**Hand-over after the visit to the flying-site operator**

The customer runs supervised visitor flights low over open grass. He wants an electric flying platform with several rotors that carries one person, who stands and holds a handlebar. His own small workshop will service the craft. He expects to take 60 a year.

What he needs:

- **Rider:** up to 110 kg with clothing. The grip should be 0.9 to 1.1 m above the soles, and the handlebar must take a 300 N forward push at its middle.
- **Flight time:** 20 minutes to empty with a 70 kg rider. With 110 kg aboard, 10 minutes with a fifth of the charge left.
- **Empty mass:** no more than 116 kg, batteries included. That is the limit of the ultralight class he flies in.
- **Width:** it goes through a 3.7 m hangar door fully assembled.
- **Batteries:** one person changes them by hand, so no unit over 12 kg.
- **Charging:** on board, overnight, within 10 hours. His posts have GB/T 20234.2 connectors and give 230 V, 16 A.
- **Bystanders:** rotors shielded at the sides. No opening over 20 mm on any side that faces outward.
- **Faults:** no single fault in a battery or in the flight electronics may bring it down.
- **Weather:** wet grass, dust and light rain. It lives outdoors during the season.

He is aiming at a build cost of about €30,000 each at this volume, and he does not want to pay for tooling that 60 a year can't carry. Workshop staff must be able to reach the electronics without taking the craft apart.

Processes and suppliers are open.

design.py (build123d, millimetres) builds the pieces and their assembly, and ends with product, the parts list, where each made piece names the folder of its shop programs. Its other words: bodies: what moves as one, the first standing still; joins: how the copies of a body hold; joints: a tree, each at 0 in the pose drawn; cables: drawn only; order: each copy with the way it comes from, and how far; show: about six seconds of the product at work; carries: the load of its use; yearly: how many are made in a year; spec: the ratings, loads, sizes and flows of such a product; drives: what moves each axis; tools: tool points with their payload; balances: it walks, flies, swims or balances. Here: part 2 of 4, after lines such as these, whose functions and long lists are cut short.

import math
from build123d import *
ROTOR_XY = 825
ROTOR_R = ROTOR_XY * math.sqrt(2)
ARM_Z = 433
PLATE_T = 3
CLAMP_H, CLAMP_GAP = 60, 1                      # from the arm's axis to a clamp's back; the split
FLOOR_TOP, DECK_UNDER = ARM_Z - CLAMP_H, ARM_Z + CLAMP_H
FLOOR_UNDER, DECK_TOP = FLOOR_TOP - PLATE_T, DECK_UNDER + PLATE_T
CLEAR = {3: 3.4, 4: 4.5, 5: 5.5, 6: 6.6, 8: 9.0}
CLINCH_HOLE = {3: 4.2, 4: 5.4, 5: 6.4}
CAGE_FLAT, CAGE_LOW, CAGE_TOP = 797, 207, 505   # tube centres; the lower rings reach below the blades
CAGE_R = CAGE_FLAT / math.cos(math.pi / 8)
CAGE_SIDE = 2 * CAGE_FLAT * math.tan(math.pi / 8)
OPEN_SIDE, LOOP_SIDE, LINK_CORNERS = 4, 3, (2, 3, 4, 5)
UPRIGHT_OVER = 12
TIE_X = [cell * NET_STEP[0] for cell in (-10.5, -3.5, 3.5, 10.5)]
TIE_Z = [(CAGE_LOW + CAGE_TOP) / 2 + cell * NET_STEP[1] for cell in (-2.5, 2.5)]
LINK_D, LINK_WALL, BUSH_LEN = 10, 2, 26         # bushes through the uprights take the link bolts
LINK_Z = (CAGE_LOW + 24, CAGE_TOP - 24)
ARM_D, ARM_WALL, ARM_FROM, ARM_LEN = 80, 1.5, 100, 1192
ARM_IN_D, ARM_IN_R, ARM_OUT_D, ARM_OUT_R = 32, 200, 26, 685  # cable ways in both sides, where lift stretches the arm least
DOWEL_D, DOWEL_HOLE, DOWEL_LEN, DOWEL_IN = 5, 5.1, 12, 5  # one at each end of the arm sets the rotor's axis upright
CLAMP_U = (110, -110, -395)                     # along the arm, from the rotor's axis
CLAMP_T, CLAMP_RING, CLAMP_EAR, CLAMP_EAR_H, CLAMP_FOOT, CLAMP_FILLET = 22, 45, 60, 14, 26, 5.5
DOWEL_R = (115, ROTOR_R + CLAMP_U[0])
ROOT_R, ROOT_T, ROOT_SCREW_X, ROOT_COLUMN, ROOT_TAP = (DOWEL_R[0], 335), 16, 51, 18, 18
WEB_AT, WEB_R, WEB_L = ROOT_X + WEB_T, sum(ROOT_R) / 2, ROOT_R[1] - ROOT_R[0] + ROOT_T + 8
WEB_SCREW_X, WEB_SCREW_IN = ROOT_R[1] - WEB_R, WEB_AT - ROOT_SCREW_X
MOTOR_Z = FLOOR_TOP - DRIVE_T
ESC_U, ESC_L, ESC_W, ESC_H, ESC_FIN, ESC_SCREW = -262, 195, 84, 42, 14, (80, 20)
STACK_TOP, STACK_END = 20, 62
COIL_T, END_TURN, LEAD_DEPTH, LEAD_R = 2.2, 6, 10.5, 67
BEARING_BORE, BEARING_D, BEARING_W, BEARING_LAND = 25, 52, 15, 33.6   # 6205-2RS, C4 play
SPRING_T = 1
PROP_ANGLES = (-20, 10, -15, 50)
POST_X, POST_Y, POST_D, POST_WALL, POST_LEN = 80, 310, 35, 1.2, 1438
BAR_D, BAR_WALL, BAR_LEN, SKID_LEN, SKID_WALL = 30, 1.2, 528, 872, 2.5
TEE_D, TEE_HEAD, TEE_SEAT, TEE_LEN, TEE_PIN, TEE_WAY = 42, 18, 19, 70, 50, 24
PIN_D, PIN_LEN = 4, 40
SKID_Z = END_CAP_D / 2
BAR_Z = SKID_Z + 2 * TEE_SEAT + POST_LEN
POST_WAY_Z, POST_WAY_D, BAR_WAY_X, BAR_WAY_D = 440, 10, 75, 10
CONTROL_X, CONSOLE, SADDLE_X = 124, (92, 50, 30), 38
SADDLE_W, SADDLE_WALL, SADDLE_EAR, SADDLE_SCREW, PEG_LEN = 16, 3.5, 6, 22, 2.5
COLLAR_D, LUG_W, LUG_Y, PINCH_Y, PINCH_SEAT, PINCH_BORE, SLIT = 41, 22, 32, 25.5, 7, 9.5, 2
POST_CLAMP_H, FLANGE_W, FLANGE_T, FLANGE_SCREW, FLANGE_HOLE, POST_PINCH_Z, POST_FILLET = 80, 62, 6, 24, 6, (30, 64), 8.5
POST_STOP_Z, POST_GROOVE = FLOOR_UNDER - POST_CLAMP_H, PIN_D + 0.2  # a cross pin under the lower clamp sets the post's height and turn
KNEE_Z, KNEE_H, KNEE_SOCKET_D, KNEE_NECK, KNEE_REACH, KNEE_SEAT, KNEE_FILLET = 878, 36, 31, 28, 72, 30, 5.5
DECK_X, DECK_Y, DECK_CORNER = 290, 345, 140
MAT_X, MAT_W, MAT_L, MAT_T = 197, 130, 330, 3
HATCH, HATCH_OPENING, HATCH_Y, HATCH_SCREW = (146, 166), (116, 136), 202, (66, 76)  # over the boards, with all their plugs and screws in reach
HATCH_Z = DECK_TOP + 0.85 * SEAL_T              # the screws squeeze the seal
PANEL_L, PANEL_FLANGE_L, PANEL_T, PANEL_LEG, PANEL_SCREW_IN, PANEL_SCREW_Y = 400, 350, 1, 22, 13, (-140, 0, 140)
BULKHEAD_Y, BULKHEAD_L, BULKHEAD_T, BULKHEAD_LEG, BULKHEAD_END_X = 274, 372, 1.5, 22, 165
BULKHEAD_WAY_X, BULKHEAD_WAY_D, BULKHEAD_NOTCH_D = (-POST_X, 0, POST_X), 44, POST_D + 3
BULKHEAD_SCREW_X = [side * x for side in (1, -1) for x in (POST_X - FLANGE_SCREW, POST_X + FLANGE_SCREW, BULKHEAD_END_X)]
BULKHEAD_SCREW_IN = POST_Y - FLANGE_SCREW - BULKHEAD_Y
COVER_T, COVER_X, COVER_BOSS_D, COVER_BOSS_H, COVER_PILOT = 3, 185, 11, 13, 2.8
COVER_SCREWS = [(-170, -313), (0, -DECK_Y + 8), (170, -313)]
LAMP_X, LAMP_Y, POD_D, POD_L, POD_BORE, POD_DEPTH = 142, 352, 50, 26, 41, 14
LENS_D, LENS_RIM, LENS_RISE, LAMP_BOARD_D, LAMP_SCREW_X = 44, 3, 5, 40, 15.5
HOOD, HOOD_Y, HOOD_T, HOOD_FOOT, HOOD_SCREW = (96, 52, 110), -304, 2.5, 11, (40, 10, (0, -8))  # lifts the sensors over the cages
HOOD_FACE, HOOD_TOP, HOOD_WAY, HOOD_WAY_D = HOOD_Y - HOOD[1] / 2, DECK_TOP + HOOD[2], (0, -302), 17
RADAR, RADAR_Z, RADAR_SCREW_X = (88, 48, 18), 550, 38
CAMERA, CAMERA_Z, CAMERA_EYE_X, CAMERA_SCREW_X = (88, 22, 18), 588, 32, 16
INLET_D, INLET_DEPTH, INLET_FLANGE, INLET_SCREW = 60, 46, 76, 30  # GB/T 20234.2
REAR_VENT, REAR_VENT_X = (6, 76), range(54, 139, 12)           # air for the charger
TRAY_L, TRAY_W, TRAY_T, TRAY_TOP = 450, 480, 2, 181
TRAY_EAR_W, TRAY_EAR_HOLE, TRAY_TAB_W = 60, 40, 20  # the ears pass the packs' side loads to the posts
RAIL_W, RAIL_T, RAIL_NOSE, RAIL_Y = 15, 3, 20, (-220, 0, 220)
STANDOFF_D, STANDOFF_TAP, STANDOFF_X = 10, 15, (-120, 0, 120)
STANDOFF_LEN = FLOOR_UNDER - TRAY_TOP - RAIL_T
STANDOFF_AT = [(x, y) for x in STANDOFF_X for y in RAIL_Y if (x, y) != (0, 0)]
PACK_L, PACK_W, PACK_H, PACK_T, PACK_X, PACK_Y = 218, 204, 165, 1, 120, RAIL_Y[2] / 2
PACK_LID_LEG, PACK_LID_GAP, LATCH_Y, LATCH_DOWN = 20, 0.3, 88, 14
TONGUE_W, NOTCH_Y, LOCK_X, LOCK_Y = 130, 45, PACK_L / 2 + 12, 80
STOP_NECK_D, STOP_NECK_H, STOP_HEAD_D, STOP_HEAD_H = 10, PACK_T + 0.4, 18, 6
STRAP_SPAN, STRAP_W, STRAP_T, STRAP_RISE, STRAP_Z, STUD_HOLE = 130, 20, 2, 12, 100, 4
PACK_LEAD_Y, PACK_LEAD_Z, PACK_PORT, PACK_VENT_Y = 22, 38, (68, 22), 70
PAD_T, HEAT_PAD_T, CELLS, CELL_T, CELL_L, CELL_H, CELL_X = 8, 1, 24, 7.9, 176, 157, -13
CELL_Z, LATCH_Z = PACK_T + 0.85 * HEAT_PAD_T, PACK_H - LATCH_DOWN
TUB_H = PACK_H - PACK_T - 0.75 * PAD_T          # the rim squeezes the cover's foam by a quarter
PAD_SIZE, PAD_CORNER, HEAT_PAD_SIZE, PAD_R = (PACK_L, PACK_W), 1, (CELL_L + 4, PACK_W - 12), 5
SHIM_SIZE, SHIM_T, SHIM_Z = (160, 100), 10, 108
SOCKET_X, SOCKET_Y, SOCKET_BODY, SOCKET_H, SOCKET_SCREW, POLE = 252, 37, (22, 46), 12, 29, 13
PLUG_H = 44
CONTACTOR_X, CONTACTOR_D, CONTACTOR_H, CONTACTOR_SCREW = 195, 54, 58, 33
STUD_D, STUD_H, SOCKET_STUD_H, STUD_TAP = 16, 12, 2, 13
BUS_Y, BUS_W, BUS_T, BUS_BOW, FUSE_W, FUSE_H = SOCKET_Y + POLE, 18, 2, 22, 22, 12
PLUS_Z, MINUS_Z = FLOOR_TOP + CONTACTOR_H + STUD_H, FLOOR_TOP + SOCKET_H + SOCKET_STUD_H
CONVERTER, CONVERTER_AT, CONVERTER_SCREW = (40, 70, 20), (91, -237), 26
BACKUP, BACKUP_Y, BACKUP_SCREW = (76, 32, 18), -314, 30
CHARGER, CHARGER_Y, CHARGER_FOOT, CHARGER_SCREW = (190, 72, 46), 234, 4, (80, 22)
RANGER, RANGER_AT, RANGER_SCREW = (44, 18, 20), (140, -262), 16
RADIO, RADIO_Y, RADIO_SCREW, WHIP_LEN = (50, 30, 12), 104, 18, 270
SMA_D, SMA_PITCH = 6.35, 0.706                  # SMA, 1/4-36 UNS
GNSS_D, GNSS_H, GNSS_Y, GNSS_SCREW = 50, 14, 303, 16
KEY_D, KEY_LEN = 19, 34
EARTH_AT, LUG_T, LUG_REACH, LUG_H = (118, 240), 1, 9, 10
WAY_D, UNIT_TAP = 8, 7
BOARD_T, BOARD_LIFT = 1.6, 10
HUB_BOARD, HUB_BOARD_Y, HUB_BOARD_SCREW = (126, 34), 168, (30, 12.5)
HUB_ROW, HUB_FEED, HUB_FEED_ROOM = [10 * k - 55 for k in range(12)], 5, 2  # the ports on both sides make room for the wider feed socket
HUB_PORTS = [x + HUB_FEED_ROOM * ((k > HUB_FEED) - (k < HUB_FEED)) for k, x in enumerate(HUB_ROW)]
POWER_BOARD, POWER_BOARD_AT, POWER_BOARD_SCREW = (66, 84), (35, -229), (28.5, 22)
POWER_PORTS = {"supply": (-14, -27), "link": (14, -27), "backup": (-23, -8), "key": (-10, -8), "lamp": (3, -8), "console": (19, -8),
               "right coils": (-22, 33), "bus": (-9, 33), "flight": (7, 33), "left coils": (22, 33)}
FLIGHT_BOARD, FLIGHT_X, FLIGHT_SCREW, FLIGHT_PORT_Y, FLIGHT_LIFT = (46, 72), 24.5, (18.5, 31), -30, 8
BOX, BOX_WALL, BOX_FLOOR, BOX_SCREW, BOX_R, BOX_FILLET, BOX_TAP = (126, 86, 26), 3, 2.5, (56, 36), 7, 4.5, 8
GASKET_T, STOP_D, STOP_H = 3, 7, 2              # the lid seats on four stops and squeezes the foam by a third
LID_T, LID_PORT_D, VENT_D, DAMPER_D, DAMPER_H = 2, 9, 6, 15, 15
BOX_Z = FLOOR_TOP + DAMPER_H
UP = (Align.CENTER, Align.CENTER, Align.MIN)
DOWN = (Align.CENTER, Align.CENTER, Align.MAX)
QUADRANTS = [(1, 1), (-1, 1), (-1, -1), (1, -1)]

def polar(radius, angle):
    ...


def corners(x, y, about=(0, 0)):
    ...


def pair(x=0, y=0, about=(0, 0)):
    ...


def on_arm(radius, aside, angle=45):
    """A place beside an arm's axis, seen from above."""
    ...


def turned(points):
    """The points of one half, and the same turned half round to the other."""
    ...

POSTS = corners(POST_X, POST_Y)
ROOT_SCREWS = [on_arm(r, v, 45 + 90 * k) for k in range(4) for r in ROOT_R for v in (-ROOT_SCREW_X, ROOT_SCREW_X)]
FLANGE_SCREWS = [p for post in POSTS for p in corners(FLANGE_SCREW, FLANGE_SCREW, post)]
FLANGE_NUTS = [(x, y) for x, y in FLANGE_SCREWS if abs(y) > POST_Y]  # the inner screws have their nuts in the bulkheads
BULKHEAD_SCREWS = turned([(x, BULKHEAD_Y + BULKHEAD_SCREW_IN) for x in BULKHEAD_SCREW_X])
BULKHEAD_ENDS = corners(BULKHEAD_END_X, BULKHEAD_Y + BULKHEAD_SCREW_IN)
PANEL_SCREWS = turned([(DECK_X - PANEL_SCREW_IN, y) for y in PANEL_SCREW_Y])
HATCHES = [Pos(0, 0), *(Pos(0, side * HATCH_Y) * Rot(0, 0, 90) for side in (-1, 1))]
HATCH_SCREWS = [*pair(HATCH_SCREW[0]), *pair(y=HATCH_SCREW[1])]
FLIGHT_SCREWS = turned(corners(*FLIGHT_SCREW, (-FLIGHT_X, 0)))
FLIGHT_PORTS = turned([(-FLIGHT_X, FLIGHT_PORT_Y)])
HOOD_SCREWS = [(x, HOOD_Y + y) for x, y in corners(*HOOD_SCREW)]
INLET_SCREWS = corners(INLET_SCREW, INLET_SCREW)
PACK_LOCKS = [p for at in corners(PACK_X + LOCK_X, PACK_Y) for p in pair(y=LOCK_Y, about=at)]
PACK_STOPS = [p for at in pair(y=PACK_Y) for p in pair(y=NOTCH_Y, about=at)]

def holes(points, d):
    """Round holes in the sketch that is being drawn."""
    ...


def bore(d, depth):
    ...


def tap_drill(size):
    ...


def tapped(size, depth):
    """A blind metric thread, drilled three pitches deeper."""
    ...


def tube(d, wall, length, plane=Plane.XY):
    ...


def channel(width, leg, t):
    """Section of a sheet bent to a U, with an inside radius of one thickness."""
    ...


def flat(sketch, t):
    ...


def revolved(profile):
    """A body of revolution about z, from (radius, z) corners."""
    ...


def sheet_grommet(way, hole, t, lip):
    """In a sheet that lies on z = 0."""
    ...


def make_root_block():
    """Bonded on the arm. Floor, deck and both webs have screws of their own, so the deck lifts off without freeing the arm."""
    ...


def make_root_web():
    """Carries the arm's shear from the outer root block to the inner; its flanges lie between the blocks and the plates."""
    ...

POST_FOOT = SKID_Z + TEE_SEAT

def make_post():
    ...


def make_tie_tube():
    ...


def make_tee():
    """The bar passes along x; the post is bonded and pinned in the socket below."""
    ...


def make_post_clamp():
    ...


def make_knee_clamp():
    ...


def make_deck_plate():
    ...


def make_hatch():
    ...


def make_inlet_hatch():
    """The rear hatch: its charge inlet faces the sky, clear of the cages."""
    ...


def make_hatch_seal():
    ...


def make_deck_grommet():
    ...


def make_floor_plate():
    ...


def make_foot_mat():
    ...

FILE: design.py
def make_side_panel():
    """Closes the bay of sockets and contactors, under the rider's foot."""
    with BuildPart() as part:
        extrude(Plane.YZ * channel(2 * CLAMP_H, PANEL_LEG, PANEL_T), PANEL_FLANGE_L / 2, both=True)
        Box(PANEL_L, 2 * CLAMP_H - 4 * PANEL_T, PANEL_T, align=UP)
        with Locations(*[Plane.XZ.shift_origin((x, 0, PANEL_SCREW_IN)) for x in PANEL_SCREW_Y]):
            Hole(CLINCH_HOLE[4] / 2)
    return part.part


def make_bulkhead():
    """Beams the landing load from two posts across to the arms' roots, and closes the bay of the boards."""
    with BuildPart() as part:
        extrude(Plane.YZ * channel(2 * CLAMP_H, BULKHEAD_LEG, BULKHEAD_T), BULKHEAD_L / 2, both=True)
        with Locations(*[(x, 0) for x in BULKHEAD_WAY_X]):
            Hole(BULKHEAD_WAY_D / 2)
        with Locations(*[Plane.XZ.shift_origin((x, 0, POST_Y - BULKHEAD_Y)) for x in BULKHEAD_WAY_X]):
            Hole(BULKHEAD_NOTCH_D / 2)
        with Locations(*[Plane.XZ.shift_origin((x, 0, BULKHEAD_SCREW_IN)) for x in BULKHEAD_SCREW_X]):
            Hole(CLINCH_HOLE[5] / 2)
    return part.part


def make_bulkhead_grommet():
    return sheet_grommet(BULKHEAD_WAY_D - 4, BULKHEAD_WAY_D, BULKHEAD_T, 2)


def cover_shell():
    """The wall that closes the frame's front, about the height of the arms' axes."""
    x, back = DECK_X - DECK_CORNER, COVER_X - DECK_X + DECK_CORNER - DECK_Y

    def wall(t):
        slant = t * math.tan(math.pi / 8)
        with BuildSketch() as plan:
            half = [(x, -DECK_Y), (COVER_X, back), (COVER_X - t / math.sqrt(2), back + t / math.sqrt(2)), (x - slant, t - DECK_Y)]
            Polygon(*half, *[(-a, b) for a, b in half[::-1]], align=None)
            fillet(plan.vertices().group_by(Axis.Y)[0], 10)
        return plan.sketch

    with BuildPart() as part:
        extrude(wall(COVER_T), CLAMP_H, both=True)
        for side in (1, -1):
            end = Plane((0, 0, side * CLAMP_H), (1, 0, 0), (0, 0, side))
            extrude(Pos(0, 0, side * (CLAMP_H - 9)) * wall(3 * COVER_T), COVER_T / 2, both=True)
            with Locations(*[end.shift_origin((a, b, side * CLAMP_H)) for a, b in COVER_SCREWS]):
                Cylinder(COVER_BOSS_D / 2, COVER_BOSS_H, align=DOWN)
                bore(COVER_PILOT, COVER_BOSS_H)
    return part.part


def facing_front(x, y, z):
    return Plane((x, y, z), (1, 0, 0), (0, -1, 0))


def make_front_cover():
    with BuildPart() as part:
        add(cover_shell())
        with Locations(*[facing_front(x, -LAMP_Y, 0) for x in (LAMP_X, -LAMP_X)]):
            Cylinder(POD_D / 2, POD_L, align=DOWN)
            bore(LENS_D + 0.4, LENS_RIM)
            bore(POD_BORE, POD_DEPTH)
            Box(12, 9, 2 * POD_L, align=DOWN, mode=Mode.SUBTRACT)
            with Locations(*pair(LAMP_SCREW_X)):
                bore(1.7, POD_L)
        with Locations(facing_front(0, -DECK_Y, 0)):
            bore(KEY_D + 0.3, COVER_T)          # the key is below the deck, out of a boot's way
    return part.part


def make_rear_cover():
    with BuildPart() as part:
        add(cover_shell())
        with Locations(facing_front(0, -DECK_Y, 0)):
            with Locations(*[(side * x, 0) for x in REAR_VENT_X for side in (1, -1)]):
                Box(*REAR_VENT, COVER_T, align=DOWN, mode=Mode.SUBTRACT)
    return part.part


def make_sensor_hood():
    """Stands on the deck between the front posts, open toward the rider; a satellite receiver sits on its roof."""
    width, depth, high = HOOD
    with BuildPart() as part:
        Box(width, depth, high, align=UP)
        fillet(part.edges().filter_by(Axis.Z).group_by(Axis.Y)[0], 3)
        with BuildSketch(Plane.XZ.offset(depth / 2 - HOOD_T)):
            with Locations((0, HOOD_FOOT)):
                Rectangle(width - 2 * HOOD_T, high - HOOD_FOOT - HOOD_T, align=(Align.CENTER, Align.MIN))
            Rectangle(2 * HOOD_SCREW[0] - COVER_BOSS_D, 2 * HOOD_FOOT)
        extrude(amount=-depth, mode=Mode.SUBTRACT)
        with Locations(*[(x, y, HOOD_FOOT) for x, y in corners(*HOOD_SCREW)]):
            bore(COVER_PILOT, HOOD_FOOT)
        with Locations((0, 0, high)):
            bore(WAY_D, HOOD_T)
            with Locations(*pair(GNSS_SCREW)):
                bore(CLEAR[4], HOOD_T)
        with Locations(facing_front(0, -depth / 2, RADAR_Z - DECK_TOP)):
            Box(RADAR[0] - 24, RADAR[1] - 6, HOOD_T, align=DOWN, mode=Mode.SUBTRACT)
            with Locations(*pair(RADAR_SCREW_X)):
                bore(CLEAR[4], HOOD_T)
        with Locations(facing_front(0, -depth / 2, CAMERA_Z - DECK_TOP)):
            with Locations(*pair(CAMERA_EYE_X)):
                bore(16, HOOD_T)
            with Locations(*pair(CAMERA_SCREW_X)):
                bore(CLEAR[4], HOOD_T)
    return part.part


def make_lens():
    with BuildPart() as part:
        with BuildSketch(Plane.XZ):
            with BuildLine():
                Polyline((0, LENS_RIM + LENS_RISE), (0, 0), (LENS_D / 2, 0), (LENS_D / 2, LENS_RIM))
                TangentArc((0, LENS_RIM + LENS_RISE), (LENS_D / 2, LENS_RIM), tangent=(1, 0))
            make_face()
        revolve(axis=Axis.Z)
    return part.part


# ---------------------------------------------------------------- battery tray and packs
def make_tray():
    with BuildSketch() as plan:
        RectangleRounded(TRAY_L, TRAY_W, 20)
        with Locations(*pair(POST_X)):
            SlotCenterToCenter(2 * POST_Y, TRAY_EAR_W, rotation=90)
        with Locations(*[(0, y) for x, y in PACK_LOCKS if x > 0]):
            SlotCenterToCenter(2 * (PACK_X + LOCK_X), TRAY_TAB_W)
        holes(POSTS, TRAY_EAR_HOLE)
        holes([*STANDOFF_AT, *PACK_STOPS], CLEAR[5])
        holes(PACK_LOCKS, CLINCH_HOLE[5])
        holes(corners(PACK_X + CELL_X, PACK_Y), 150)  # the rotors' wash cools the packs' floors
    return flat(plan.sketch, TRAY_T)


def make_tray_grommet():
    return sheet_grommet(POST_D, TRAY_EAR_HOLE, TRAY_T, 2.5)


def make_pack_rail():
    """Guides the packs from both sides of the craft; its pointed ends lead them in."""
    with BuildSketch() as plan:
        Rectangle(TRAY_L - 2 * RAIL_NOSE, RAIL_W)
        with Locations(*[Rot(0, 0, turn) * Pos(TRAY_L / 2 - RAIL_NOSE, 0) for turn in (0, 180)]):
            Polygon((0, -RAIL_W / 2), (RAIL_NOSE, -2), (RAIL_NOSE, 2), (0, RAIL_W / 2), align=None)
        holes([(x, 0) for x in STANDOFF_X], CLEAR[5])
    return flat(plan.sketch, RAIL_T)


def stop_profile():
    neck, head = STOP_NECK_D / 2, STOP_HEAD_D / 2
    return [(neck, 0), (neck, STOP_NECK_H), (head - 2, STOP_NECK_H), (head, STOP_NECK_H + 1), (head, STOP_HEAD_H)]


def make_pack_stop():
    """The notched tongues of two packs end on its neck, and its head holds them down."""
    return revolved([(2.5, 0), *stop_profile(), (2.5, STOP_HEAD_H)])


def make_standoff():
    r = STANDOFF_D / 2
    with BuildPart() as part:
        Cylinder(r, STANDOFF_LEN, align=UP)
        chamfer(part.edges().filter_by(GeomType.CIRCLE), 0.5)
        with Locations(Pos(0, 0, STANDOFF_LEN), Rot(180, 0, 0)):
            tapped(5, STANDOFF_TAP)
    return part.part


PACK_INNER_W = PACK_W - 2 * PACK_T
PACK_LID = [size + 2 * (PACK_LID_GAP + PACK_T) for size in (PACK_L, PACK_W)]


def pack_floor():
    """A tongue toward the stops at -x, and a lug for the lock screws at +x."""
    notch = STOP_NECK_D + 0.2
    with BuildSketch() as plan:
        RectangleRounded(PACK_X - 0.5, TONGUE_W, 4, align=(Align.MAX, Align.CENTER))
        RectangleRounded(LOCK_X + TRAY_TAB_W / 2, 2 * LOCK_Y + TRAY_TAB_W, 4, align=(Align.MIN, Align.CENTER))
        Rectangle(PACK_L, PACK_W - 4 * PACK_T)
        with Locations(*pair(y=NOTCH_Y, about=(-PACK_X, 0))):
            Rectangle(notch, notch, rotation=45, mode=Mode.SUBTRACT)
        holes(pair(y=LOCK_Y, about=(LOCK_X, 0)), CLEAR[6])
    return plan.sketch


def make_pack_case():
    """Floor and both sides. With its two ends it is welded to a tight tub, smooth wherever the cells lie."""
    with BuildPart() as part:
        extrude(Plane.YZ * channel(PACK_W, TUB_H, PACK_T), PACK_L / 2, both=True)
        extrude(pack_floor(), PACK_T)
    return part.part


def pack_end_plan():
    with BuildSketch() as plan:
        with Locations((0, PACK_T)):
            Rectangle(PACK_INNER_W, TUB_H - PACK_T, align=(Align.CENTER, Align.MIN))
        fillet(plan.vertices().group_by(Axis.Y)[0], PACK_T)
    return plan.sketch


def make_pack_end():
    with BuildSketch() as plan:
        add(pack_end_plan())
        holes(pair(LATCH_Y, about=(0, LATCH_Z)), STUD_HOLE)
    return flat(plan.sketch, PACK_T)


def make_pack_front():
    with BuildSketch() as plan:
        add(pack_end_plan())
        with Locations((0, PACK_LEAD_Z)):
            SlotOverall(*PACK_PORT, mode=Mode.SUBTRACT)
        holes([(PACK_VENT_Y, PACK_LEAD_Z)], VENT_D)
        holes(pair(STRAP_SPAN / 2, about=(0, STRAP_Z)), STUD_HOLE)
        holes(pair(LATCH_Y, about=(0, LATCH_Z)), CLINCH_HOLE[4])
    return flat(plan.sketch, PACK_T)


def make_pack_cover():
    """Drawn upside down. It hooks over two flush studs behind the cells, swings down, and takes two screws that end in the monitor's bay, 26 mm from the cells."""
    length, width = PACK_LID
    with BuildPart() as part:
        extrude(Plane.YZ * channel(width, PACK_LID_LEG, PACK_T), length / 2 - 2 * PACK_T, both=True)
        extrude(Plane.XZ * channel(length, PACK_LID_LEG, PACK_T), width / 2 - 2 * PACK_T, both=True)
        with Locations(*pair(STRAP_SPAN / 2)):
            Hole(STUD_HOLE / 2)
        with Locations(*[Plane.YZ.shift_origin((0, y, LATCH_DOWN)) for y in (LATCH_Y, -LATCH_Y)]):
            Hole(CLEAR[4] / 2)
    return part.part


def make_pack_handle():
    """As it lies drawn in; its ends slide out of their caps when it is lifted."""
    end, foot, top = STRAP_SPAN / 2 + STRAP_W / 2, STRAP_SPAN / 2 - STRAP_W / 2, STRAP_SPAN / 2 - 1.5 * STRAP_W
    under = [(-end, 0), (-foot, 0), (-top, STRAP_RISE), (top, STRAP_RISE), (foot, 0), (end, 0)]
    with BuildPart() as part:
        with BuildSketch(Plane.XZ):
            Polygon(*under, *[(x, z + STRAP_T) for x, z in under[::-1]], align=None)
        extrude(amount=STRAP_W / 2, both=True)
        with Locations(*pair(STRAP_SPAN / 2)):
            Hole(CLEAR[4] / 2)
    return part.part


def make_pack_vent():
    return vent(PACK_T)


def make_cell_pad():
    """Closed-cell: it holds the cells down, and seals on the tub's rim."""
    with BuildSketch() as plan:
        RectangleRounded(*PAD_SIZE, PAD_CORNER)
    return flat(plan.sketch, PAD_T)


def make_heat_pad():
    """Insulates the cells' lower edges, and passes their heat to the case's floor."""
    with BuildSketch() as plan:                 # a filled, heat-conducting silicone
        RectangleRounded(*HEAT_PAD_SIZE, PAD_R)
    return flat(plan.sketch, HEAT_PAD_T)


def make_cell_shim():
    with BuildSketch() as plan:
        RectangleRounded(*SHIM_SIZE, PAD_R)
    return flat(plan.sketch, SHIM_T)


def make_cell_stack():
    """Twenty-four pouch cells side by side, with 1 mm of foam between them to swell into; their tabs are welded to a board at +x."""
    with BuildPart() as part:
        with GridLocations(0, CELL_T, 1, CELLS):
            Box(CELL_L, CELL_T - 1, CELL_H, align=UP)
        with Locations((0, 0, 3)):
            Box(CELL_L - 6, CELLS * CELL_T - 2, CELL_H - 6, align=UP)
        with Locations((CELL_L / 2, 0, 3)):
            Box(6, CELLS * CELL_T - 2, CELL_H - 6, align=UP)
    return part.part


def make_pack_monitor():
    """Monitor, shunt and fuse under one hood, with a terminal for each lead."""
    with BuildPart() as part:
        with Locations((0, 48)):
            Box(150, 130, 8, align=UP)
        with Locations(*pair(PACK_LEAD_Y)):
            Cylinder(8, 16, align=UP)
        Box(12, 8, 16, align=UP)
        with Locations((0, 68)):
            Box(150, 90, 23, align=UP)
    return part.part


def make_pack_grommet():
    length, width = PACK_PORT
    with BuildPart() as part:
        for grow, z, t in ((6, -PACK_T - 2, 2), (0, -PACK_T, PACK_T), (6, 0, 4)):
            with BuildSketch(Plane.XY.offset(z)):
                SlotOverall(length + grow, width + grow)
                holes(pair(PACK_LEAD_Y), SLEEVE_D - CABLE_GRIP)
                holes([(0, 0)], SIGNAL_D - CABLE_GRIP)
            extrude(amount=t)
    return part.part


# ---------------------------------------------------------------- bought electrics
SLEEVE_D, POWER_D, PHASE_D, SIGNAL_D, WIRE_D = 13, 11, 9, 5, 4
CABLE_GRIP = 0.3                                # a grommet's bore is this much under its cable


def unit(size, screws, corner=3):
    """A cased unit that stands on z = 0, with M4 inserts in that face."""
    with BuildPart() as part:
        with BuildSketch():
            RectangleRounded(size[0], size[1], corner)
        extrude(amount=size[2])
        chamfer(part.edges().group_by(Axis.Z)[-1], 1)
        inserts(screws)
    return part.part


def inserts(screws):
    with Locations(*screws):
        Cylinder(2, UNIT_TAP, align=UP, mode=Mode.SUBTRACT)


def terminals(z, high):
    """Two poles; the bus bar is bolted to the one at +y."""
    with Locations(*[(x, y, z) for x, y in pair(y=POLE)]):
        Cylinder(STUD_D / 2, high, align=UP)
    with Locations((0, POLE, z + high)):
        bore(8, STUD_TAP)


def make_socket():
    with BuildPart() as part:
        add(unit((SOCKET_BODY[0], 2 * SOCKET_SCREW + 12, SOCKET_H), pair(y=SOCKET_SCREW)))
        with BuildSketch():
            RectangleRounded(*SOCKET_BODY, 4)
        extrude(amount=-PLATE_T - 12)
        with BuildSketch(Plane.XY.offset(-PLATE_T - 12)):
            RectangleRounded(SOCKET_BODY[0] - 5, SOCKET_BODY[1] - 5, 2)
        extrude(amount=12, mode=Mode.SUBTRACT)
        terminals(SOCKET_H, SOCKET_STUD_H)
    return part.part


def make_plug():
    with BuildPart() as part:
        with BuildSketch():
            RectangleRounded(SOCKET_BODY[0] - 4.96, SOCKET_BODY[1] - 4.96, 2)
        extrude(amount=-12)
        with BuildSketch(Plane.XY.offset(-12)):
            RectangleRounded(*SOCKET_BODY, 4)
        extrude(amount=12 - PLUG_H)
    return part.part


def make_contactor():
    with BuildPart() as part:
        with BuildSketch():
            SlotCenterToCenter(2 * CONTACTOR_SCREW, 14)
        extrude(amount=UNIT_TAP + 2)
        Cylinder(CONTACTOR_D / 2, CONTACTOR_H, align=UP)
        terminals(CONTACTOR_H, STUD_H)
        inserts(pair(CONTACTOR_SCREW))
    return part.part


def make_bus_bar():
    """Joins the like poles of one side's two packs, round the poles between them."""
    with BuildSketch() as plan:
        with Locations((BUS_BOW / 2, 0)):
            RectangleRounded(BUS_BOW + BUS_W, 2 * BUS_Y + BUS_W, 6)
        with Locations((-BUS_W / 2, 0)):
            RectangleRounded(2 * BUS_BOW, 2 * BUS_Y - BUS_W, 3, mode=Mode.SUBTRACT)
        holes(pair(y=BUS_Y), CLEAR[8])
    return flat(plan.sketch, BUS_T)


def make_terminal_fuse():
    with BuildSketch() as plan:
        RectangleRounded(FUSE_W, FUSE_W, 3)
        holes([(0, 0)], CLEAR[8])
    return flat(plan.sketch, FUSE_H)


def make_converter():
    return unit(CONVERTER, pair(y=CONVERTER_SCREW))


def make_backup_battery():
    return unit(BACKUP, pair(BACKUP_SCREW))


def make_charger():
    with BuildPart() as part:
        with Locations((0, 0, CHARGER_FOOT)):
            add(unit(CHARGER, corners(*CHARGER_SCREW), 6))
        with Locations(*corners(*CHARGER_SCREW)):
            Cylinder(6, CHARGER_FOOT, align=UP)
        inserts(corners(*CHARGER_SCREW))
        with BuildSketch(Plane.XY.offset(CHARGER_FOOT + CHARGER[2])):
            with Locations((15, 0)):
                Circle(28)
                Circle(12, mode=Mode.SUBTRACT)
                with PolarLocations(20, 6):
                    Rectangle(20, 2, mode=Mode.SUBTRACT)
        extrude(amount=-12, mode=Mode.SUBTRACT)
    return part.part


def make_charge_inlet():
    with BuildPart() as part:
        with BuildSketch():
            RectangleRounded(INLET_FLANGE, INLET_FLANGE, 8)
            holes(INLET_SCREWS, CLEAR[4])
        extrude(amount=PLATE_T)
        Cylinder(INLET_D / 2, INLET_DEPTH, align=DOWN)
        Cylinder(INLET_D / 2 + 3, 16, align=UP)
        chamfer(part.edges().group_by(Axis.Z)[-1], 3)
    return part.part


def make_radar():
    return unit(RADAR, pair(RADAR_SCREW_X))


def make_camera():
    with BuildPart() as part:
        add(unit(CAMERA, pair(CAMERA_SCREW_X)))
        with Locations(*pair(CAMERA_EYE_X)):
            Cylinder(7, HOOD_T, align=DOWN)
    return part.part


def make_rangefinder():
    return unit(RANGER, pair(RANGER_SCREW), 6)


def make_radio():
    with BuildPart() as part:
        add(unit(RADIO, pair(RADIO_SCREW)))
        Cylinder(SMA_D / 2, PLATE_T + 8, align=DOWN)
    return part.part


def make_whip():
    return revolved([(SMA_D / 2, 0), (5.5, 0), (5.5, 40), (2.5, 70), (2, WHIP_LEN), (0, WHIP_LEN), (0, 9), (SMA_D / 2, 9)])


def make_satellite_receiver():
    with BuildPart() as part:
        Cylinder(GNSS_D / 2, GNSS_H, align=UP)
        fillet(part.edges().group_by(Axis.Z)[-1], 5)
        inserts(pair(GNSS_SCREW))
    return part.part


def make_key_switch():
    with BuildPart() as part:
        Cylinder(KEY_D / 2, KEY_LEN, align=DOWN)
        Cylinder(KEY_D / 2 + 3, 4, align=UP)
        with Locations((0, 0, 4)):
            Box(9, 2, 20, align=DOWN, mode=Mode.SUBTRACT)
    return part.part


def make_key_nut():
    with BuildSketch() as plan:
        RegularPolygon(11.5, 6, major_radius=False)
        holes([(0, 0)], KEY_D)
    return flat(plan.sketch, 4)


def make_tooth_washer():
    """DIN 6798 A, M5, as pressed flat; the teeth are left out"""
    return tube(10, 2.35, LUG_T)


def make_earth_lug():
    with BuildPart() as part:
        with BuildSketch():
            Circle(5)
            Rectangle(LUG_REACH, 4.5, align=(Align.MAX, Align.CENTER))
            holes([(0, 0)], 5.3)
        extrude(amount=LUG_T)
        with Locations((-LUG_REACH, 0)):
            Cylinder(2.5, LUG_H, align=UP)
    return part.part


def make_damper():
    """Waisted gel. The 0.3 kg box rings at 18 Hz on four of them, under half the rotors' speed."""
    r, waist = DAMPER_D / 2, DAMPER_D / 4
    with BuildPart() as part:
        add(revolved([(0, 0), (r, 0), (r, 2), (waist, 6), (waist, DAMPER_H - 6), (r, DAMPER_H - 2), (r, DAMPER_H), (0, DAMPER_H)]))
        Cylinder(2, DAMPER_H + 6, align=UP)
        inserts([(0, 0)])
    return part.part


def make_lid_grommet():
    r, way = LID_PORT_D / 2, (SIGNAL_D - CABLE_GRIP) / 2
    return revolved([(way, -1.5), (r + 2, -1.5), (r + 2, 0), (r, 0), (r, LID_T), (r + 2, LID_T), (r + 2, LID_T + 2), (way, LID_T + 2)])


# ---------------------------------------------------------------- avionics box and boards
def box_pocket():
    with BuildSketch() as plan:
        Rectangle(BOX[0] - 2 * BOX_WALL, BOX[1] - 2 * BOX_WALL)
        with Locations(*corners(*BOX_SCREW)):
            Rectangle(12, 12, mode=Mode.SUBTRACT)
        posts = [v for v in plan.vertices() if abs(v.X) < BOX_SCREW[0] and abs(v.Y) < BOX_SCREW[1]]
        fillet(posts, 4)
        fillet([v for v in plan.vertices() if abs(v.X) > BOX_SCREW[0] or abs(v.Y) > BOX_SCREW[1]], BOX_FILLET)
    return plan.sketch


def box_outline():
    with BuildSketch() as plan:
        RectangleRounded(BOX[0], BOX[1], BOX_R)
    return plan.sketch


def make_avionics_box():
    with BuildPart() as part:
        extrude(box_outline(), BOX[2] - STOP_H)
        with Locations(*corners(*BOX_SCREW)):
            Cylinder(STOP_D / 2, BOX[2], align=UP)
        extrude(Pos(0, 0, BOX_FLOOR) * box_pocket(), BOX[2], mode=Mode.SUBTRACT)
        with Locations(*FLIGHT_SCREWS):
            Hole(CLINCH_HOLE[3] / 2)
        with Locations(*corners(*BOX_SCREW)):
            Hole(tap_drill(4) / 2)
            with Locations(Pos(0, 0, BOX[2]), Rot(180, 0, 0)):
                bore(4, BOX_TAP)
    return part.part


def make_box_gasket():
    with BuildSketch() as plan:
        add(box_outline())
        add(box_pocket(), mode=Mode.SUBTRACT)
        holes(corners(*BOX_SCREW), STOP_D + 0.4)
    return flat(plan.sketch, GASKET_T)


def make_box_lid():
    with BuildSketch() as plan:
        add(box_outline())
        holes(corners(*BOX_SCREW), CLEAR[4])
        holes(FLIGHT_PORTS, LID_PORT_D)
        holes([(0, 0)], VENT_D)
    return flat(plan.sketch, LID_T)


def vent(t):
    """Pushed into a sheet that lies on z = 0; a membrane closes its head."""
    r = VENT_D / 2
    return revolved([(1.5, -2), (r - 0.3, -2), (r + 0.7, 0), (r, 0), (r, t), (r + 3, t), (r + 3, t + 2.5), (0, t + 2.5), (0, t + 2), (1.5, t + 2)])


def make_lid_vent():
    """The barometers breathe through it."""
    return vent(LID_T)


def board(size, screws):
    with BuildSketch() as plan:
        RectangleRounded(*size, 3)
        holes(corners(*screws), 3.2)
    return flat(plan.sketch, BOARD_T)


def make_flight_board():
    return board(FLIGHT_BOARD, FLIGHT_SCREW)


def make_power_board():
    return board(POWER_BOARD, POWER_BOARD_SCREW)


def make_hub_board():
    return board(HUB_BOARD, HUB_BOARD_SCREW)


def make_lamp_board():
    with BuildSketch() as plan:
        Circle(LAMP_BOARD_D / 2)
        holes(pair(LAMP_SCREW_X), 2.7)
    return flat(plan.sketch, BOARD_T)

# ---------------------------------------------------------------- standard fasteners
def make_cap_screw(d, length):
    """ISO 4762"""
    head, key = {5: (8.5, 4), 6: (10, 5)}[d]
    with BuildPart() as part:
        add(revolved([(0, -length), (d / 2 - 0.6, -length), (d / 2, 0.6 - length), (d / 2, 0), (head / 2, 0), (head / 2, 0.9 * d), (head / 2 - 0.1 * d, d), (0, d)]))
        with BuildSketch(Plane.XY.offset(d)):
            RegularPolygon(key / 2, 6, major_radius=False)
        extrude(amount=-0.55 * d, mode=Mode.SUBTRACT)
    return part.part


def make_button_screw(d, length):
    """ISO 7380"""
    head, key = {3: (5.7, 2), 4: (7.6, 2.5), 5: (9.5, 3), 6: (10.5, 4), 8: (14, 5)}[d]
    high = 0.55 * d
    with BuildPart() as part:
        add(revolved([(0, -length), (0.4 * d, -length), (d / 2, 0.1 * d - length), (d / 2, 0), (head / 2, 0), (head / 2, 0.15 * high), (0.42 * head, 0.55 * high), (0.62 * key, high), (0, high)]))
        with BuildSketch(Plane.XY.offset(high)):
            RegularPolygon(key / 2, 6, major_radius=False)
        extrude(amount=-0.6 * high, mode=Mode.SUBTRACT)
    return part.part


def make_tapping_screw(d, length):
    return revolved([(0, -length), (0.1 * d, -length), (d / 2, 0.8 * d - length), (d / 2, 0), (0.95 * d, 0), (0.95 * d, 0.48 * d), (0.64 * d, 0.83 * d), (0, 0.83 * d)])


def make_lock_nut(d):
    """ISO 10511"""
    flats, body, high = {4: (7, 3.2, 5), 5: (8, 4.7, 6.2)}[d]
    with BuildPart() as part:
        with BuildSketch():
            RegularPolygon(flats / 2, 6, major_radius=False)
        extrude(amount=body)
        Cylinder(0.44 * flats, high, align=UP)
        Hole(d / 2)
    return part.part


def make_thumb_screw():
    """DIN 464, M5 x 8; the knurl is left out"""
    return revolved([(0, -8), (2, -8), (2.5, -7.5), (2.5, 0), (5, 0), (5, 7.5), (10, 7.5), (10, 11.5), (0, 11.5)])


def make_clinch_stud():
    return revolved([(0, 0), (2, 0), (2, 9.5), (1.5, 10), (0, 10)])


def make_clinch_nut(d):
    body = {4: 7.9, 5: 8.7}[d] / 2
    return revolved([(d / 2, -0.9), (CLINCH_HOLE[d] / 2, -0.9), (CLINCH_HOLE[d] / 2, 0), (body, 0), (body, 2), (d / 2, 2)])


def make_board_standoff(length):
    return tube(CLINCH_HOLE[3], (CLINCH_HOLE[3] - 3) / 2, length)


def make_pin(d, length):
    """ISO 2338"""
    r, c = d / 2, d / 10
    return revolved([(0, 0), (r - c, 0), (r, c), (r, length - c), (r - c, length), (0, length)])


# ---------------------------------------------------------------- places
def across(x, z=0):
    """Stands a flat piece upright, facing +x."""
    return Plane((x, 0, z), (0, 1, 0), (1, 0, 0)).location


FLIP, HALF_TURNS = Rot(180, 0, 0), [Rot(0, 0, 0), Rot(0, 0, 180)]
ARMS = [Rot(0, 0, 45 + 90 * k) for k in range(4)]
HUBS = [arm * Pos(ROTOR_R, 0) for arm in ARMS]
MOTORS = [hub * Pos(0, 0, MOTOR_Z) for hub in HUBS]
ROTORS = [motor * Rot(0, 0, angle) for motor, angle in zip(MOTORS, PROP_ANGLES)]
PACKS = [Pos(sx * PACK_X, sy * PACK_Y, TRAY_TOP) * Rot(0, 0, 90 - 90 * sx) for sx, sy in QUADRANTS]
PACK_TOP = Pos(-PACK_LID_GAP, 0, PACK_H)
STRAPS = [PACK_TOP, across(PACK_L / 2, STRAP_Z)]
LATCHES = [across(PACK_L / 2 - PACK_T, LATCH_Z) * Pos(y, 0) for y in (LATCH_Y, -LATCH_Y)]
NET_SIDES = [i for i in range(8) if i != OPEN_SIDE]
RING_TUBES = [(i, CAGE_TOP) for i in range(8)] + [(i, CAGE_LOW) for i in NET_SIDES]
PLAIN_CORNERS = [i for i in range(8) if i not in LINK_CORNERS]
CLAMP_HALVES = [across(0, ARM_Z), across(0, ARM_Z) * HALF_TURNS[1]]
POST_PLACES = [Pos(x, y) * HALF_TURNS[y > 0] for x, y in POSTS]
TEES = [post * end for post in POST_PLACES for end in (Pos(0, 0, BAR_Z), Pos(0, 0, SKID_Z) * FLIP)]
POST_CLAMPS = [post * level for level in (Pos(0, 0, DECK_TOP), Pos(0, 0, FLOOR_UNDER) * Rot(0, 180, 0)) for post in POST_PLACES]
KNEES = [post * Pos(0, 0, KNEE_Z) for post in POST_PLACES]
PANELS = [turn * Plane((DECK_X, 0, ARM_Z), (0, -1, 0), (-1, 0, 0)).location for turn in HALF_TURNS]
LAMPS = [facing_front(x, -LAMP_Y, ARM_Z).location for x in (LAMP_X, -LAMP_X)]
INLET = HATCHES[2] * Pos(0, 0, HATCH_Z + PLATE_T)
KEY = facing_front(0, -DECK_Y, ARM_Z).location
BULKHEADS = [turn * facing_front(0, -BULKHEAD_Y, ARM_Z).location for turn in HALF_TURNS]
POLES_OUT = [HALF_TURNS[sy < 0] for _, sy in QUADRANTS]
CONTROLS = [Pos(x, -POST_Y, BAR_Z) for x in (CONTROL_X, SADDLE_X, -SADDLE_X)]
LINKS = [Rot(0, 0, 90 * k) * Plane((0, ROTOR_XY + s * CAGE_SIDE / 2, z), (0, 1, 0), (1, 0, 0)).location for k in range(4) for s in (-1, 1) for z in LINK_Z]
BOARD_Z = FLOOR_UNDER + BOARD_LIFT


def cage_side(i, z):
    """The middle of a cage's side: x along it, y toward the rotor."""
    return Rot(0, 0, 45 * i) * Pos(CAGE_FLAT, 0, z) * Rot(0, 0, 90)


def cage_corner(i):
    return Rot(0, 0, 22.5 + 45 * i) * Pos(CAGE_R, 0, CAGE_LOW - UPRIGHT_OVER) * Rot(0, 0, 22.5 if i % 2 == 0 else -22.5)


def at(points, z, turn=Location()):
    return [Pos(x, y, z) * turn for x, y in points]


def within(outer, inner):
    return [a * b for a in outer for b in inner]


def placed(piece, *places):
    return [place * piece for group in places for place in group]


TIES = [cage_side(i, z) * across(x) * Rot(turn, 0, 0) for i in NET_SIDES for z, turn in ((CAGE_LOW, 0), (CAGE_TOP, 180)) for x in TIE_X]
CORNER_TIES = [Rot(0, 0, 22.5 + 45 * i) * Pos(CAGE_R, 0, z) * Rot(0, 0, 90) for i in range(8) for z in TIE_Z]
BUSHES = [cage_corner(i) * Pos(-BUSH_LEN / 2, 0, z - CAGE_LOW + UPRIGHT_OVER) * Rot(0, 90, 0) for i in LINK_CORNERS for z in LINK_Z]
ARM_SIDES = [Rot(90, 0, 0), Rot(-90, 0, 0)]
DOWELS = [Pos(DOWEL_R[0], 0, ARM_Z - CLAMP_RING), Pos(DOWEL_R[1], 0, ARM_Z - ARM_D / 2 - DOWEL_LEN + DOWEL_IN)]
WEBS = [Plane((WEB_R, side * WEB_AT, ARM_Z), (1, 0, 0), (0, -side, 0)).location for side in (1, -1)]
ARM_CLAMPS = within(at([(u, 0) for u in CLAMP_U], 0), CLAMP_HALVES)
BAR_ENDS = [Pos(s * length / 2, y, z) * Rot(0, 90 * s, 0) for length, z in ((BAR_LEN, BAR_Z), (SKID_LEN, SKID_Z)) for y in (-POST_Y, POST_Y) for s in (1, -1)]
PINCH = Pos(PINCH_SEAT, -PINCH_Y) * Rot(0, 90, 0)
MONITOR = across(CELL_X + CELL_L / 2 + 3, PACK_LEAD_Z)
SHIMS = [*(Plane((end * (PACK_L / 2 - PACK_T), 0, SHIM_Z), (0, 1, 0), (-end, 0, 0)).location for end in (1, -1)),
         *(Plane((CELL_X, side * PACK_INNER_W / 2, SHIM_Z), (1, 0, 0), (0, -side, 0)).location for side in (1, -1))]
BEARINGS = at([(0, 0)], -SPRING_T - BEARING_W) + at([(0, 0)], -STACK_END)


# ---------------------------------------------------------------- harness
TIE_LEVEL, SENSE_LEVEL, CHARGE_LEVEL, FAR_LEVEL, HOOD_LEVEL, BUS_LEVEL, LID_LEVEL, COIL_LEVEL = 482, 472, 466, 457, 448, 442, 436, 427
SOCKET_TOP, PLUG_END, BOARD_TOP = FLOOR_TOP + SOCKET_H, FLOOR_UNDER - PLUG_H, BOARD_Z + BOARD_T
ESC_Z, PEG_BASE = MOTOR_Z - 17, BAR_D / 2 + PEG_LEN - POST_Y
RED, DARK, GREY, ORANGE = "#c81e2a rubber", "black rubber", "grey rubber", "orange rubber"


def lead(d, finish, points, mirror_by=(1, 1)):
    """A cable along straight runs, bent at each corner to a little over three diameters."""
    points = [Vector(x * mirror_by[0], y * mirror_by[1], z) for x, y, z in points]
    ways = [(b - a).normalized() for a, b in zip(points, points[1:])]
    through = [(points[0], ways[0])]
    for corner, a, b in zip(points[1:], ways, ways[1:]):
        half = math.radians(a.get_angle(b)) / 2
        radius = 3.25 * d
        middle = corner + (b - a).normalized() * radius * (1 / math.cos(half) - 1)
        through += [(corner - a * radius * math.tan(half), a), *([(middle, (a + b).normalized())] if half > 0.3 else []), (corner + b * radius * math.tan(half), b)]
    through.append((points[-1], ways[-1]))
    kept = [p for p, q in zip(through, through[1:]) if (q[0] - p[0]).length > 1] + through[-1:]
    return {"d": d, "finish": finish, "through": [["frame", [round(v, 2) for v in p], [round(v, 4) for v in way]] for p, way in kept]}


def beside(radius, aside, z):
    return (*on_arm(radius, aside), z)


def port(k, sx, sy):
    """Port k of a bus hub, counted from its middle toward side sx."""
    return -sy * HUB_PORTS[HUB_FEED - k if sx == sy else HUB_FEED + 1 + k], sy * HUB_BOARD_Y, BOARD_TOP


def power_port(name, side):
    """A port of the power board on that side of x."""
    return side * POWER_BOARD_AT[0] + POWER_PORTS[name][0], POWER_BOARD_AT[1] + POWER_PORTS[name][1], BOARD_TOP


def hop(start, level, end):
    """Up from one terminal, across, and down to another."""
    return [start, (*start[:2], level), (*end[:2], level), end]


def round_the_root(lane, level, sx, side, end):
    """From a side bay to the front or rear bay, past the inner end of an arm."""
    return [(sx * 130, side * lane, level), (sx * 100, side * lane, level), (sx * lane, end * 100, level), (sx * lane, end * 130, level)]


def over(start, middle, end):
    """Up from one terminal, along a level way, and down to another."""
    return [start, (*start[:2], middle[0][2]), *middle, (*end[:2], middle[-1][2]), end]


def down_to(terminal, level):
    return [(*terminal[:2], level), terminal]


def drive_leads(sx, sy):
    """All leads of one pack and its rotor, drawn for the rear left and mirrored. Packs and speed controllers are all alike, with plus at their own -y,
    so plus and minus change sides at the rear right and front left."""
    hand = sx * sy
    pack_x, pack_z = PACK_X + CELL_X + CELL_L / 2 + 19, TRAY_TOP + PACK_LEAD_Z
    esc_in, esc_out = ROTOR_R + ESC_U - ESC_L / 2, ROTOR_R + ESC_U + ESC_L / 2
    high, low, far, stud, bar = ARM_Z + 5.5, ARM_Z - 5.5, FAR_LEVEL + 2.5 * sy, PLUS_Z - STUD_H / 2, (SOCKET_X + BUS_BOW, BUS_Y - 6)
    runs = []
    for d, finish, side, reach, droop in ((SLEEVE_D, RED, -1, 333, 26), (SLEEVE_D, RED, 1, 352, 30), (SIGNAL_D, RED, 0, 310, 6)):
        y, pole = PACK_Y + side * PACK_LEAD_Y, SOCKET_Y + hand * side * POLE
        runs.append((d, finish, [(pack_x, y, pack_z), (PACK_X + PACK_L / 2 + 18, y, pack_z), (reach, y + droop, pack_z - droop), (reach + 10, pole + 10, PLUG_END - 44), (SOCKET_X, pole, PLUG_END - 44), (SOCKET_X, pole, PLUG_END)]))

    def out_of_the_arm(z, shift, inside, outside, end):
        r = ARM_OUT_R + shift
        return [beside(r, inside, z), beside(r, outside, z), beside(r, outside, ESC_Z), beside(esc_in - 40, end, ESC_Z), beside(esc_in, end, ESC_Z)]

    runs += [(POWER_D, RED, [(SOCKET_X, SOCKET_Y - POLE, MINUS_Z), (SOCKET_X, SOCKET_Y - POLE, stud), (CONTACTOR_X + STUD_D / 2, SOCKET_Y - POLE, stud)]),
             (POWER_D, RED, [(CONTACTOR_X, BUS_Y + FUSE_W / 2, PLUS_Z + BUS_T + FUSE_H / 2), (CONTACTOR_X, math.sqrt(2) * ARM_IN_R - CONTACTOR_X, high + 2), beside(ARM_IN_R, 0, high), *out_of_the_arm(high, 0, 0, -78 * hand, -26 * hand)]),
             (POWER_D, DARK, [(*bar, MINUS_Z + BUS_T), (*bar, low), beside(ARM_IN_R, -90, low), beside(ARM_IN_R, 0, low), *out_of_the_arm(low, 0, 0, 78 * hand, 26 * hand)]),
             (WIRE_D, DARK, [*down_to(port(5, 1, 1), ARM_Z)[::-1], beside(ARM_IN_R, 75, ARM_Z), beside(ARM_IN_R, 18, ARM_Z), *out_of_the_arm(ARM_Z + 3 * hand, 7.5, 18, 56, 10)]),
             (WIRE_D, DARK, [*down_to(port(4, 1, -1), far)[::-1], (20, -130, far), (20, 20, far), beside(ARM_IN_R + 30, 0, far), beside(2 * ARM_IN_R, -22, ARM_Z), *out_of_the_arm(ARM_Z - 3 * hand, 7.5, -18, -56, -10)]),
             (WIRE_D, GREY, over((SOCKET_X + 7, SOCKET_Y, SOCKET_TOP), round_the_root(14, SENSE_LEVEL, 1, 1, 1), port(3, 1, 1)))]
    for aside in (-11, 0, 11):
        end, z = ROTOR_R - math.sqrt(LEAD_R ** 2 - aside ** 2), MOTOR_Z - LEAD_DEPTH
        runs.append((PHASE_D, DARK, [beside(esc_out, 2 * aside, ESC_Z), beside(esc_out + 18, 2 * aside, ESC_Z), beside(end - 35, aside, z), beside(end, aside, z)]))

    charger = (sx * (70 + 10 * sy), CHARGER_Y - 20, FLOOR_TOP + CHARGER_FOOT + CHARGER[2])
    return [*(lead(*run, (sx, sy)) for run in runs),
            lead(SIGNAL_D, ORANGE, over((sx * SOCKET_X, sy * SOCKET_Y, SOCKET_TOP), round_the_root(14 + 5 * sy, CHARGE_LEVEL, sx, sy, 1), charger))]


def channel_leads(s):
    """One avionics channel: A has the power board at -x and the front hub, B the board at +x and the rear hub."""
    x, y, top, inside = s * CONVERTER_AT[0], CONVERTER_AT[1], FLOOR_TOP + CONVERTER[2], 12 - BULKHEAD_Y
    coils, wall = COIL_LEVEL + 3 * s, CONTACTOR_X - math.sqrt((CONTACTOR_D / 2) ** 2 - 4 ** 2)
    runs = [(WIRE_D, ORANGE, over((s * (SOCKET_X - 7), -SOCKET_Y - 2, SOCKET_TOP), round_the_root(20, CHARGE_LEVEL, s, -1, -1), (x, y + 15, top))),
            (WIRE_D, RED, hop((x, y - 18, top), top + 21, power_port("supply", s))),
            (WIRE_D, RED, over((s * 14, BACKUP_Y, FLOOR_TOP + BACKUP[2]), [(s * 7, inside, 421)], power_port("backup", s))),
            (WIRE_D, GREY, [(s * 5, KEY_LEN - DECK_Y, ARM_Z), (s * 8, inside, ARM_Z), *down_to(power_port("key", s), ARM_Z)]),
            (WIRE_D, GREY, [(s * LAMP_X, POD_DEPTH - LAMP_Y, ARM_Z), (s * LAMP_X, -312, ARM_Z), (s * 92, -287, 428), (s * 88, inside + 7, 428), *down_to(power_port("lamp", s), 428)]),
            (4.5, GREY, [(s * SADDLE_X, PEG_BASE, BAR_Z), (s * SADDLE_X, -POST_Y, BAR_Z), (s * BAR_WAY_X, -POST_Y, BAR_Z), (s * BAR_WAY_X, -POST_Y, BAR_Z - 150),
                         (s * POST_X, -POST_Y, POST_WAY_Z), (s * POST_X, inside, POST_WAY_Z), *down_to(power_port("console", s), POST_WAY_Z)]),
            (SIGNAL_D, GREY, over((*FLIGHT_PORTS[s > 0], BOX_Z + FLIGHT_LIFT + BOARD_T), [(s * 10, -90, LID_LEVEL), (s * 10, -172, LID_LEVEL)], power_port("flight", s))),
            (WIRE_D, GREY, [(0, s * (RADIO_Y + 8), DECK_UNDER - RADIO[2]), (0, s * (RADIO_Y + 8), 414), *down_to(port(0, -s, s), 414)])]
    for side, name in ((1, "left coils"), (-1, "right coils")):
        front, loop = 4 * s - SOCKET_Y, FLOOR_TOP + 30 + 4 * s
        runs += [(WIRE_D, GREY, [*down_to(power_port(name, s), coils)[::-1], (side * 10, -180, coils), *round_the_root(10, coils, side, -1, -1)[2::-1], (side * 150, front, coils - 6), (side * wall, front, coils - 6)]),
                 (WIRE_D, GREY, [(side * wall, 4 - SOCKET_Y, loop), (side * 150, 4 - SOCKET_Y, loop), (side * 150, SOCKET_Y - 4, loop), (side * wall, SOCKET_Y - 4, loop)])]
    return [lead(*run) for run in runs]


def shared_leads():
    back, earth, charger_top = HOOD_FACE + HOOD_T + RADAR[2], (EARTH_AT[0] - LUG_REACH, EARTH_AT[1]), FLOOR_TOP + CHARGER_FOOT + CHARGER[2]
    plus, minus, inlet = CONTACTOR_X - BUS_BOW, SOCKET_X + BUS_BOW, polar(INLET_D / 2, 45)
    runs = [(POWER_D, RED, hop((plus, -6, PLUS_Z + BUS_T), TIE_LEVEL, (-plus, -6, PLUS_Z + BUS_T))),
            (POWER_D, DARK, hop((minus, 6, MINUS_Z + BUS_T), TIE_LEVEL, (-minus, 6, MINUS_Z + BUS_T))),
            (WIRE_D, GREY, hop(power_port("bus", -1), 406, port(0, -1, -1))),
            (WIRE_D, GREY, over(power_port("bus", 1), [(10, -176, BUS_LEVEL), (10, 130, BUS_LEVEL)], port(0, 1, 1))),
            (WIRE_D, GREY, over(power_port("link", -1), [(21, -247, 402)], power_port("link", 1))),
            (3, GREY, [(CONTROL_X, PEG_BASE, BAR_Z), (CONTROL_X, 3 - POST_Y, BAR_Z), (CONTROL_X - 20, -POST_Y, BAR_Z + 7), (20, -POST_Y, BAR_Z + 7), (0, 3 - POST_Y, BAR_Z), (0, PEG_BASE, BAR_Z)]),
            (WIRE_D, GREY, [(0, HOOD_Y, HOOD_TOP), (0, HOOD_Y, HOOD_LEVEL), (0, -215, HOOD_LEVEL), *down_to(port(1, -1, -1), HOOD_LEVEL)]),
            (WIRE_D, GREY, [(0, GNSS_Y, DECK_TOP), (0, GNSS_Y, 440), (0, HATCH_Y, 440), *down_to(port(1, -1, 1), 440)]),
            (WIRE_D, GREY, over((*RANGER_AT, FLOOR_UNDER), [(104, -206, 410)], port(2, 1, -1))),
            (WIRE_D, GREY, hop((-28, CHARGER_Y - 20, charger_top), 440, port(2, -1, 1))),
            (10, ORANGE, [(-inlet[0], HATCH_Y + inlet[1], 468), (-50, HATCH_Y + 50, 468), (-135, CHARGER_Y + 11, 468), (-135, CHARGER_Y + 11, 400), (-CHARGER[0] / 2, CHARGER_Y + 11, 400)]),
            (3, "#9acd32 rubber", [(*earth, FLOOR_TOP + LUG_T + LUG_H), (*earth, 468), (50, HATCH_Y + 50, 468), (inlet[0], HATCH_Y + inlet[1], 468)])]
    for s, z, k in ((1, RADAR_Z, 1), (-1, CAMERA_Z, 2)):
        way = (s * 2.8, HOOD_WAY[1] + 2.5)
        runs.append((WIRE_D, GREY, [(s * 5, back, z), (s * 5, back + 14, z), (*way, DECK_TOP + 8), (*way, DECK_UNDER - 8), (s * 5, way[1], HOOD_LEVEL), (s * 5, -215, HOOD_LEVEL), *down_to(port(k, s, -1), HOOD_LEVEL)]))
    return [lead(*run) for run in runs]


if __name__ == "__main__":
    assembly = Compound(children=[
        Pos(0, 0, FLOOR_UNDER) * make_floor_plate(),  # Floor plate-1
        Pos(0, 0, DECK_UNDER) * make_deck_plate(),  # Deck plate-1
        *placed(make_foot_mat(), at(pair(MAT_X), DECK_TOP)),  # Foot mat
        *placed(make_root_block(), within(ARMS, [across(r, ARM_Z) for r in ROOT_R])),  # Root block
        *placed(make_root_web(), within(ARMS, WEBS)),  # Root web
        *placed(make_button_screw(6, 12), within(within(ARMS, WEBS), at(pair(WEB_SCREW_X), 0, FLIP))),  # Web screw, thread lock
        *placed(make_button_screw(8, 20), at(ROOT_SCREWS, FLOOR_UNDER, FLIP), at(ROOT_SCREWS, DECK_TOP)),  # Root screw, thread lock
        *placed(make_bulkhead(), BULKHEADS),  # Bulkhead
        *placed(make_bulkhead_grommet(), within(BULKHEADS, at([(x, 0) for x in BULKHEAD_WAY_X], 0))),  # Bulkhead grommet
        *placed(make_clinch_nut(5), at(BULKHEAD_SCREWS, FLOOR_TOP + BULKHEAD_T), at(BULKHEAD_SCREWS, DECK_UNDER - BULKHEAD_T, FLIP)),  # Bulkhead nut
        *placed(make_button_screw(5, 10), at(BULKHEAD_ENDS, FLOOR_UNDER, FLIP), at(BULKHEAD_ENDS, DECK_TOP)),  # Bulkhead screw, thread lock
        *placed(make_hatch_seal(), within(HATCHES, [Pos(0, 0, DECK_TOP)])),  # Hatch seal
        *placed(make_hatch(), within(HATCHES[:2], [Pos(0, 0, HATCH_Z)])),  # Hatch
        HATCHES[2] * Pos(0, 0, HATCH_Z) * make_inlet_hatch(),  # Inlet hatch-1
        *placed(make_clinch_nut(4), within(HATCHES, at(HATCH_SCREWS, DECK_UNDER, FLIP)), within([INLET], at(INLET_SCREWS, -PLATE_T, FLIP))),  # Hatch nut
        *placed(make_button_screw(4, 10), within(HATCHES, at(HATCH_SCREWS, HATCH_Z + PLATE_T)), within([INLET], at(INLET_SCREWS, PLATE_T))),  # Hatch screw, nylon patch
        *placed(make_side_panel(), PANELS),  # Side panel
        *placed(make_clinch_nut(4), at(PANEL_SCREWS, FLOOR_TOP + PANEL_T), at(PANEL_SCREWS, DECK_UNDER - PANEL_T, FLIP)),  # Panel nut
        *placed(make_button_screw(4, 8), at(PANEL_SCREWS, FLOOR_UNDER, FLIP), at(PANEL_SCREWS, DECK_TOP)),  # Panel screw, thread lock
        Pos(0, 0, ARM_Z) * make_front_cover(),  # Front cover-1
        Pos(0, 0, ARM_Z) * HALF_TURNS[1] * make_rear_cover(),  # Rear cover-1
        Pos(0, HOOD_Y, DECK_TOP) * make_sensor_hood(),  # Sensor hood-1
        Pos(*HOOD_WAY, DECK_UNDER) * make_deck_grommet(),  # Deck grommet-1
        *placed(make_tapping_screw(3.5, 13), at(turned(COVER_SCREWS), FLOOR_UNDER, FLIP), at(turned(COVER_SCREWS), DECK_TOP), at(HOOD_SCREWS, DECK_UNDER, FLIP)),  # Cover screw
        *placed(make_lamp_board(), within(LAMPS, [Pos(0, 0, -POD_DEPTH)])),  # Lamp board
        *placed(make_tapping_screw(2.2, 6.5), within(LAMPS, at(pair(LAMP_SCREW_X), BOARD_T - POD_DEPTH))),  # Lamp screw
        *placed(make_lens(), within(LAMPS, [Pos(0, 0, -LENS_RIM)])),  # Lamp lens

        *placed(make_post(), within(POST_PLACES, [Pos(0, 0, POST_FOOT)])),  # Post
        *placed(make_post_clamp(), POST_CLAMPS),  # Post clamp
        *placed(make_pin(PIN_D, PIN_LEN), within(POST_PLACES, [across(-PIN_LEN / 2, POST_STOP_Z)])),  # Post pin
        *placed(make_clinch_nut(5), at(FLANGE_NUTS, DECK_UNDER, FLIP), at(FLANGE_NUTS, FLOOR_TOP)),  # Flange nut
        *placed(make_button_screw(5, 16), at(FLANGE_SCREWS, DECK_TOP + FLANGE_T), at(FLANGE_SCREWS, FLOOR_UNDER - FLANGE_T, FLIP)),  # Flange screw, thread lock
        *placed(make_knee_clamp(), KNEES),  # Knee clamp
        *placed(make_cap_screw(5, 16), within(POST_CLAMPS, [Pos(0, 0, z) * PINCH for z in POST_PINCH_Z]), within(KNEES, [PINCH])),  # Pinch screw, thread lock
        *placed(make_tie_tube(), at(pair(POST_X), KNEE_Z)),  # Tie tube
        *placed(make_tee(), TEES),  # Tee
        *placed(make_pin(PIN_D, PIN_LEN), within(TEES, [Pos(0, PIN_LEN / 2, -TEE_PIN) * Rot(90, 0, 0)])),  # Tee pin
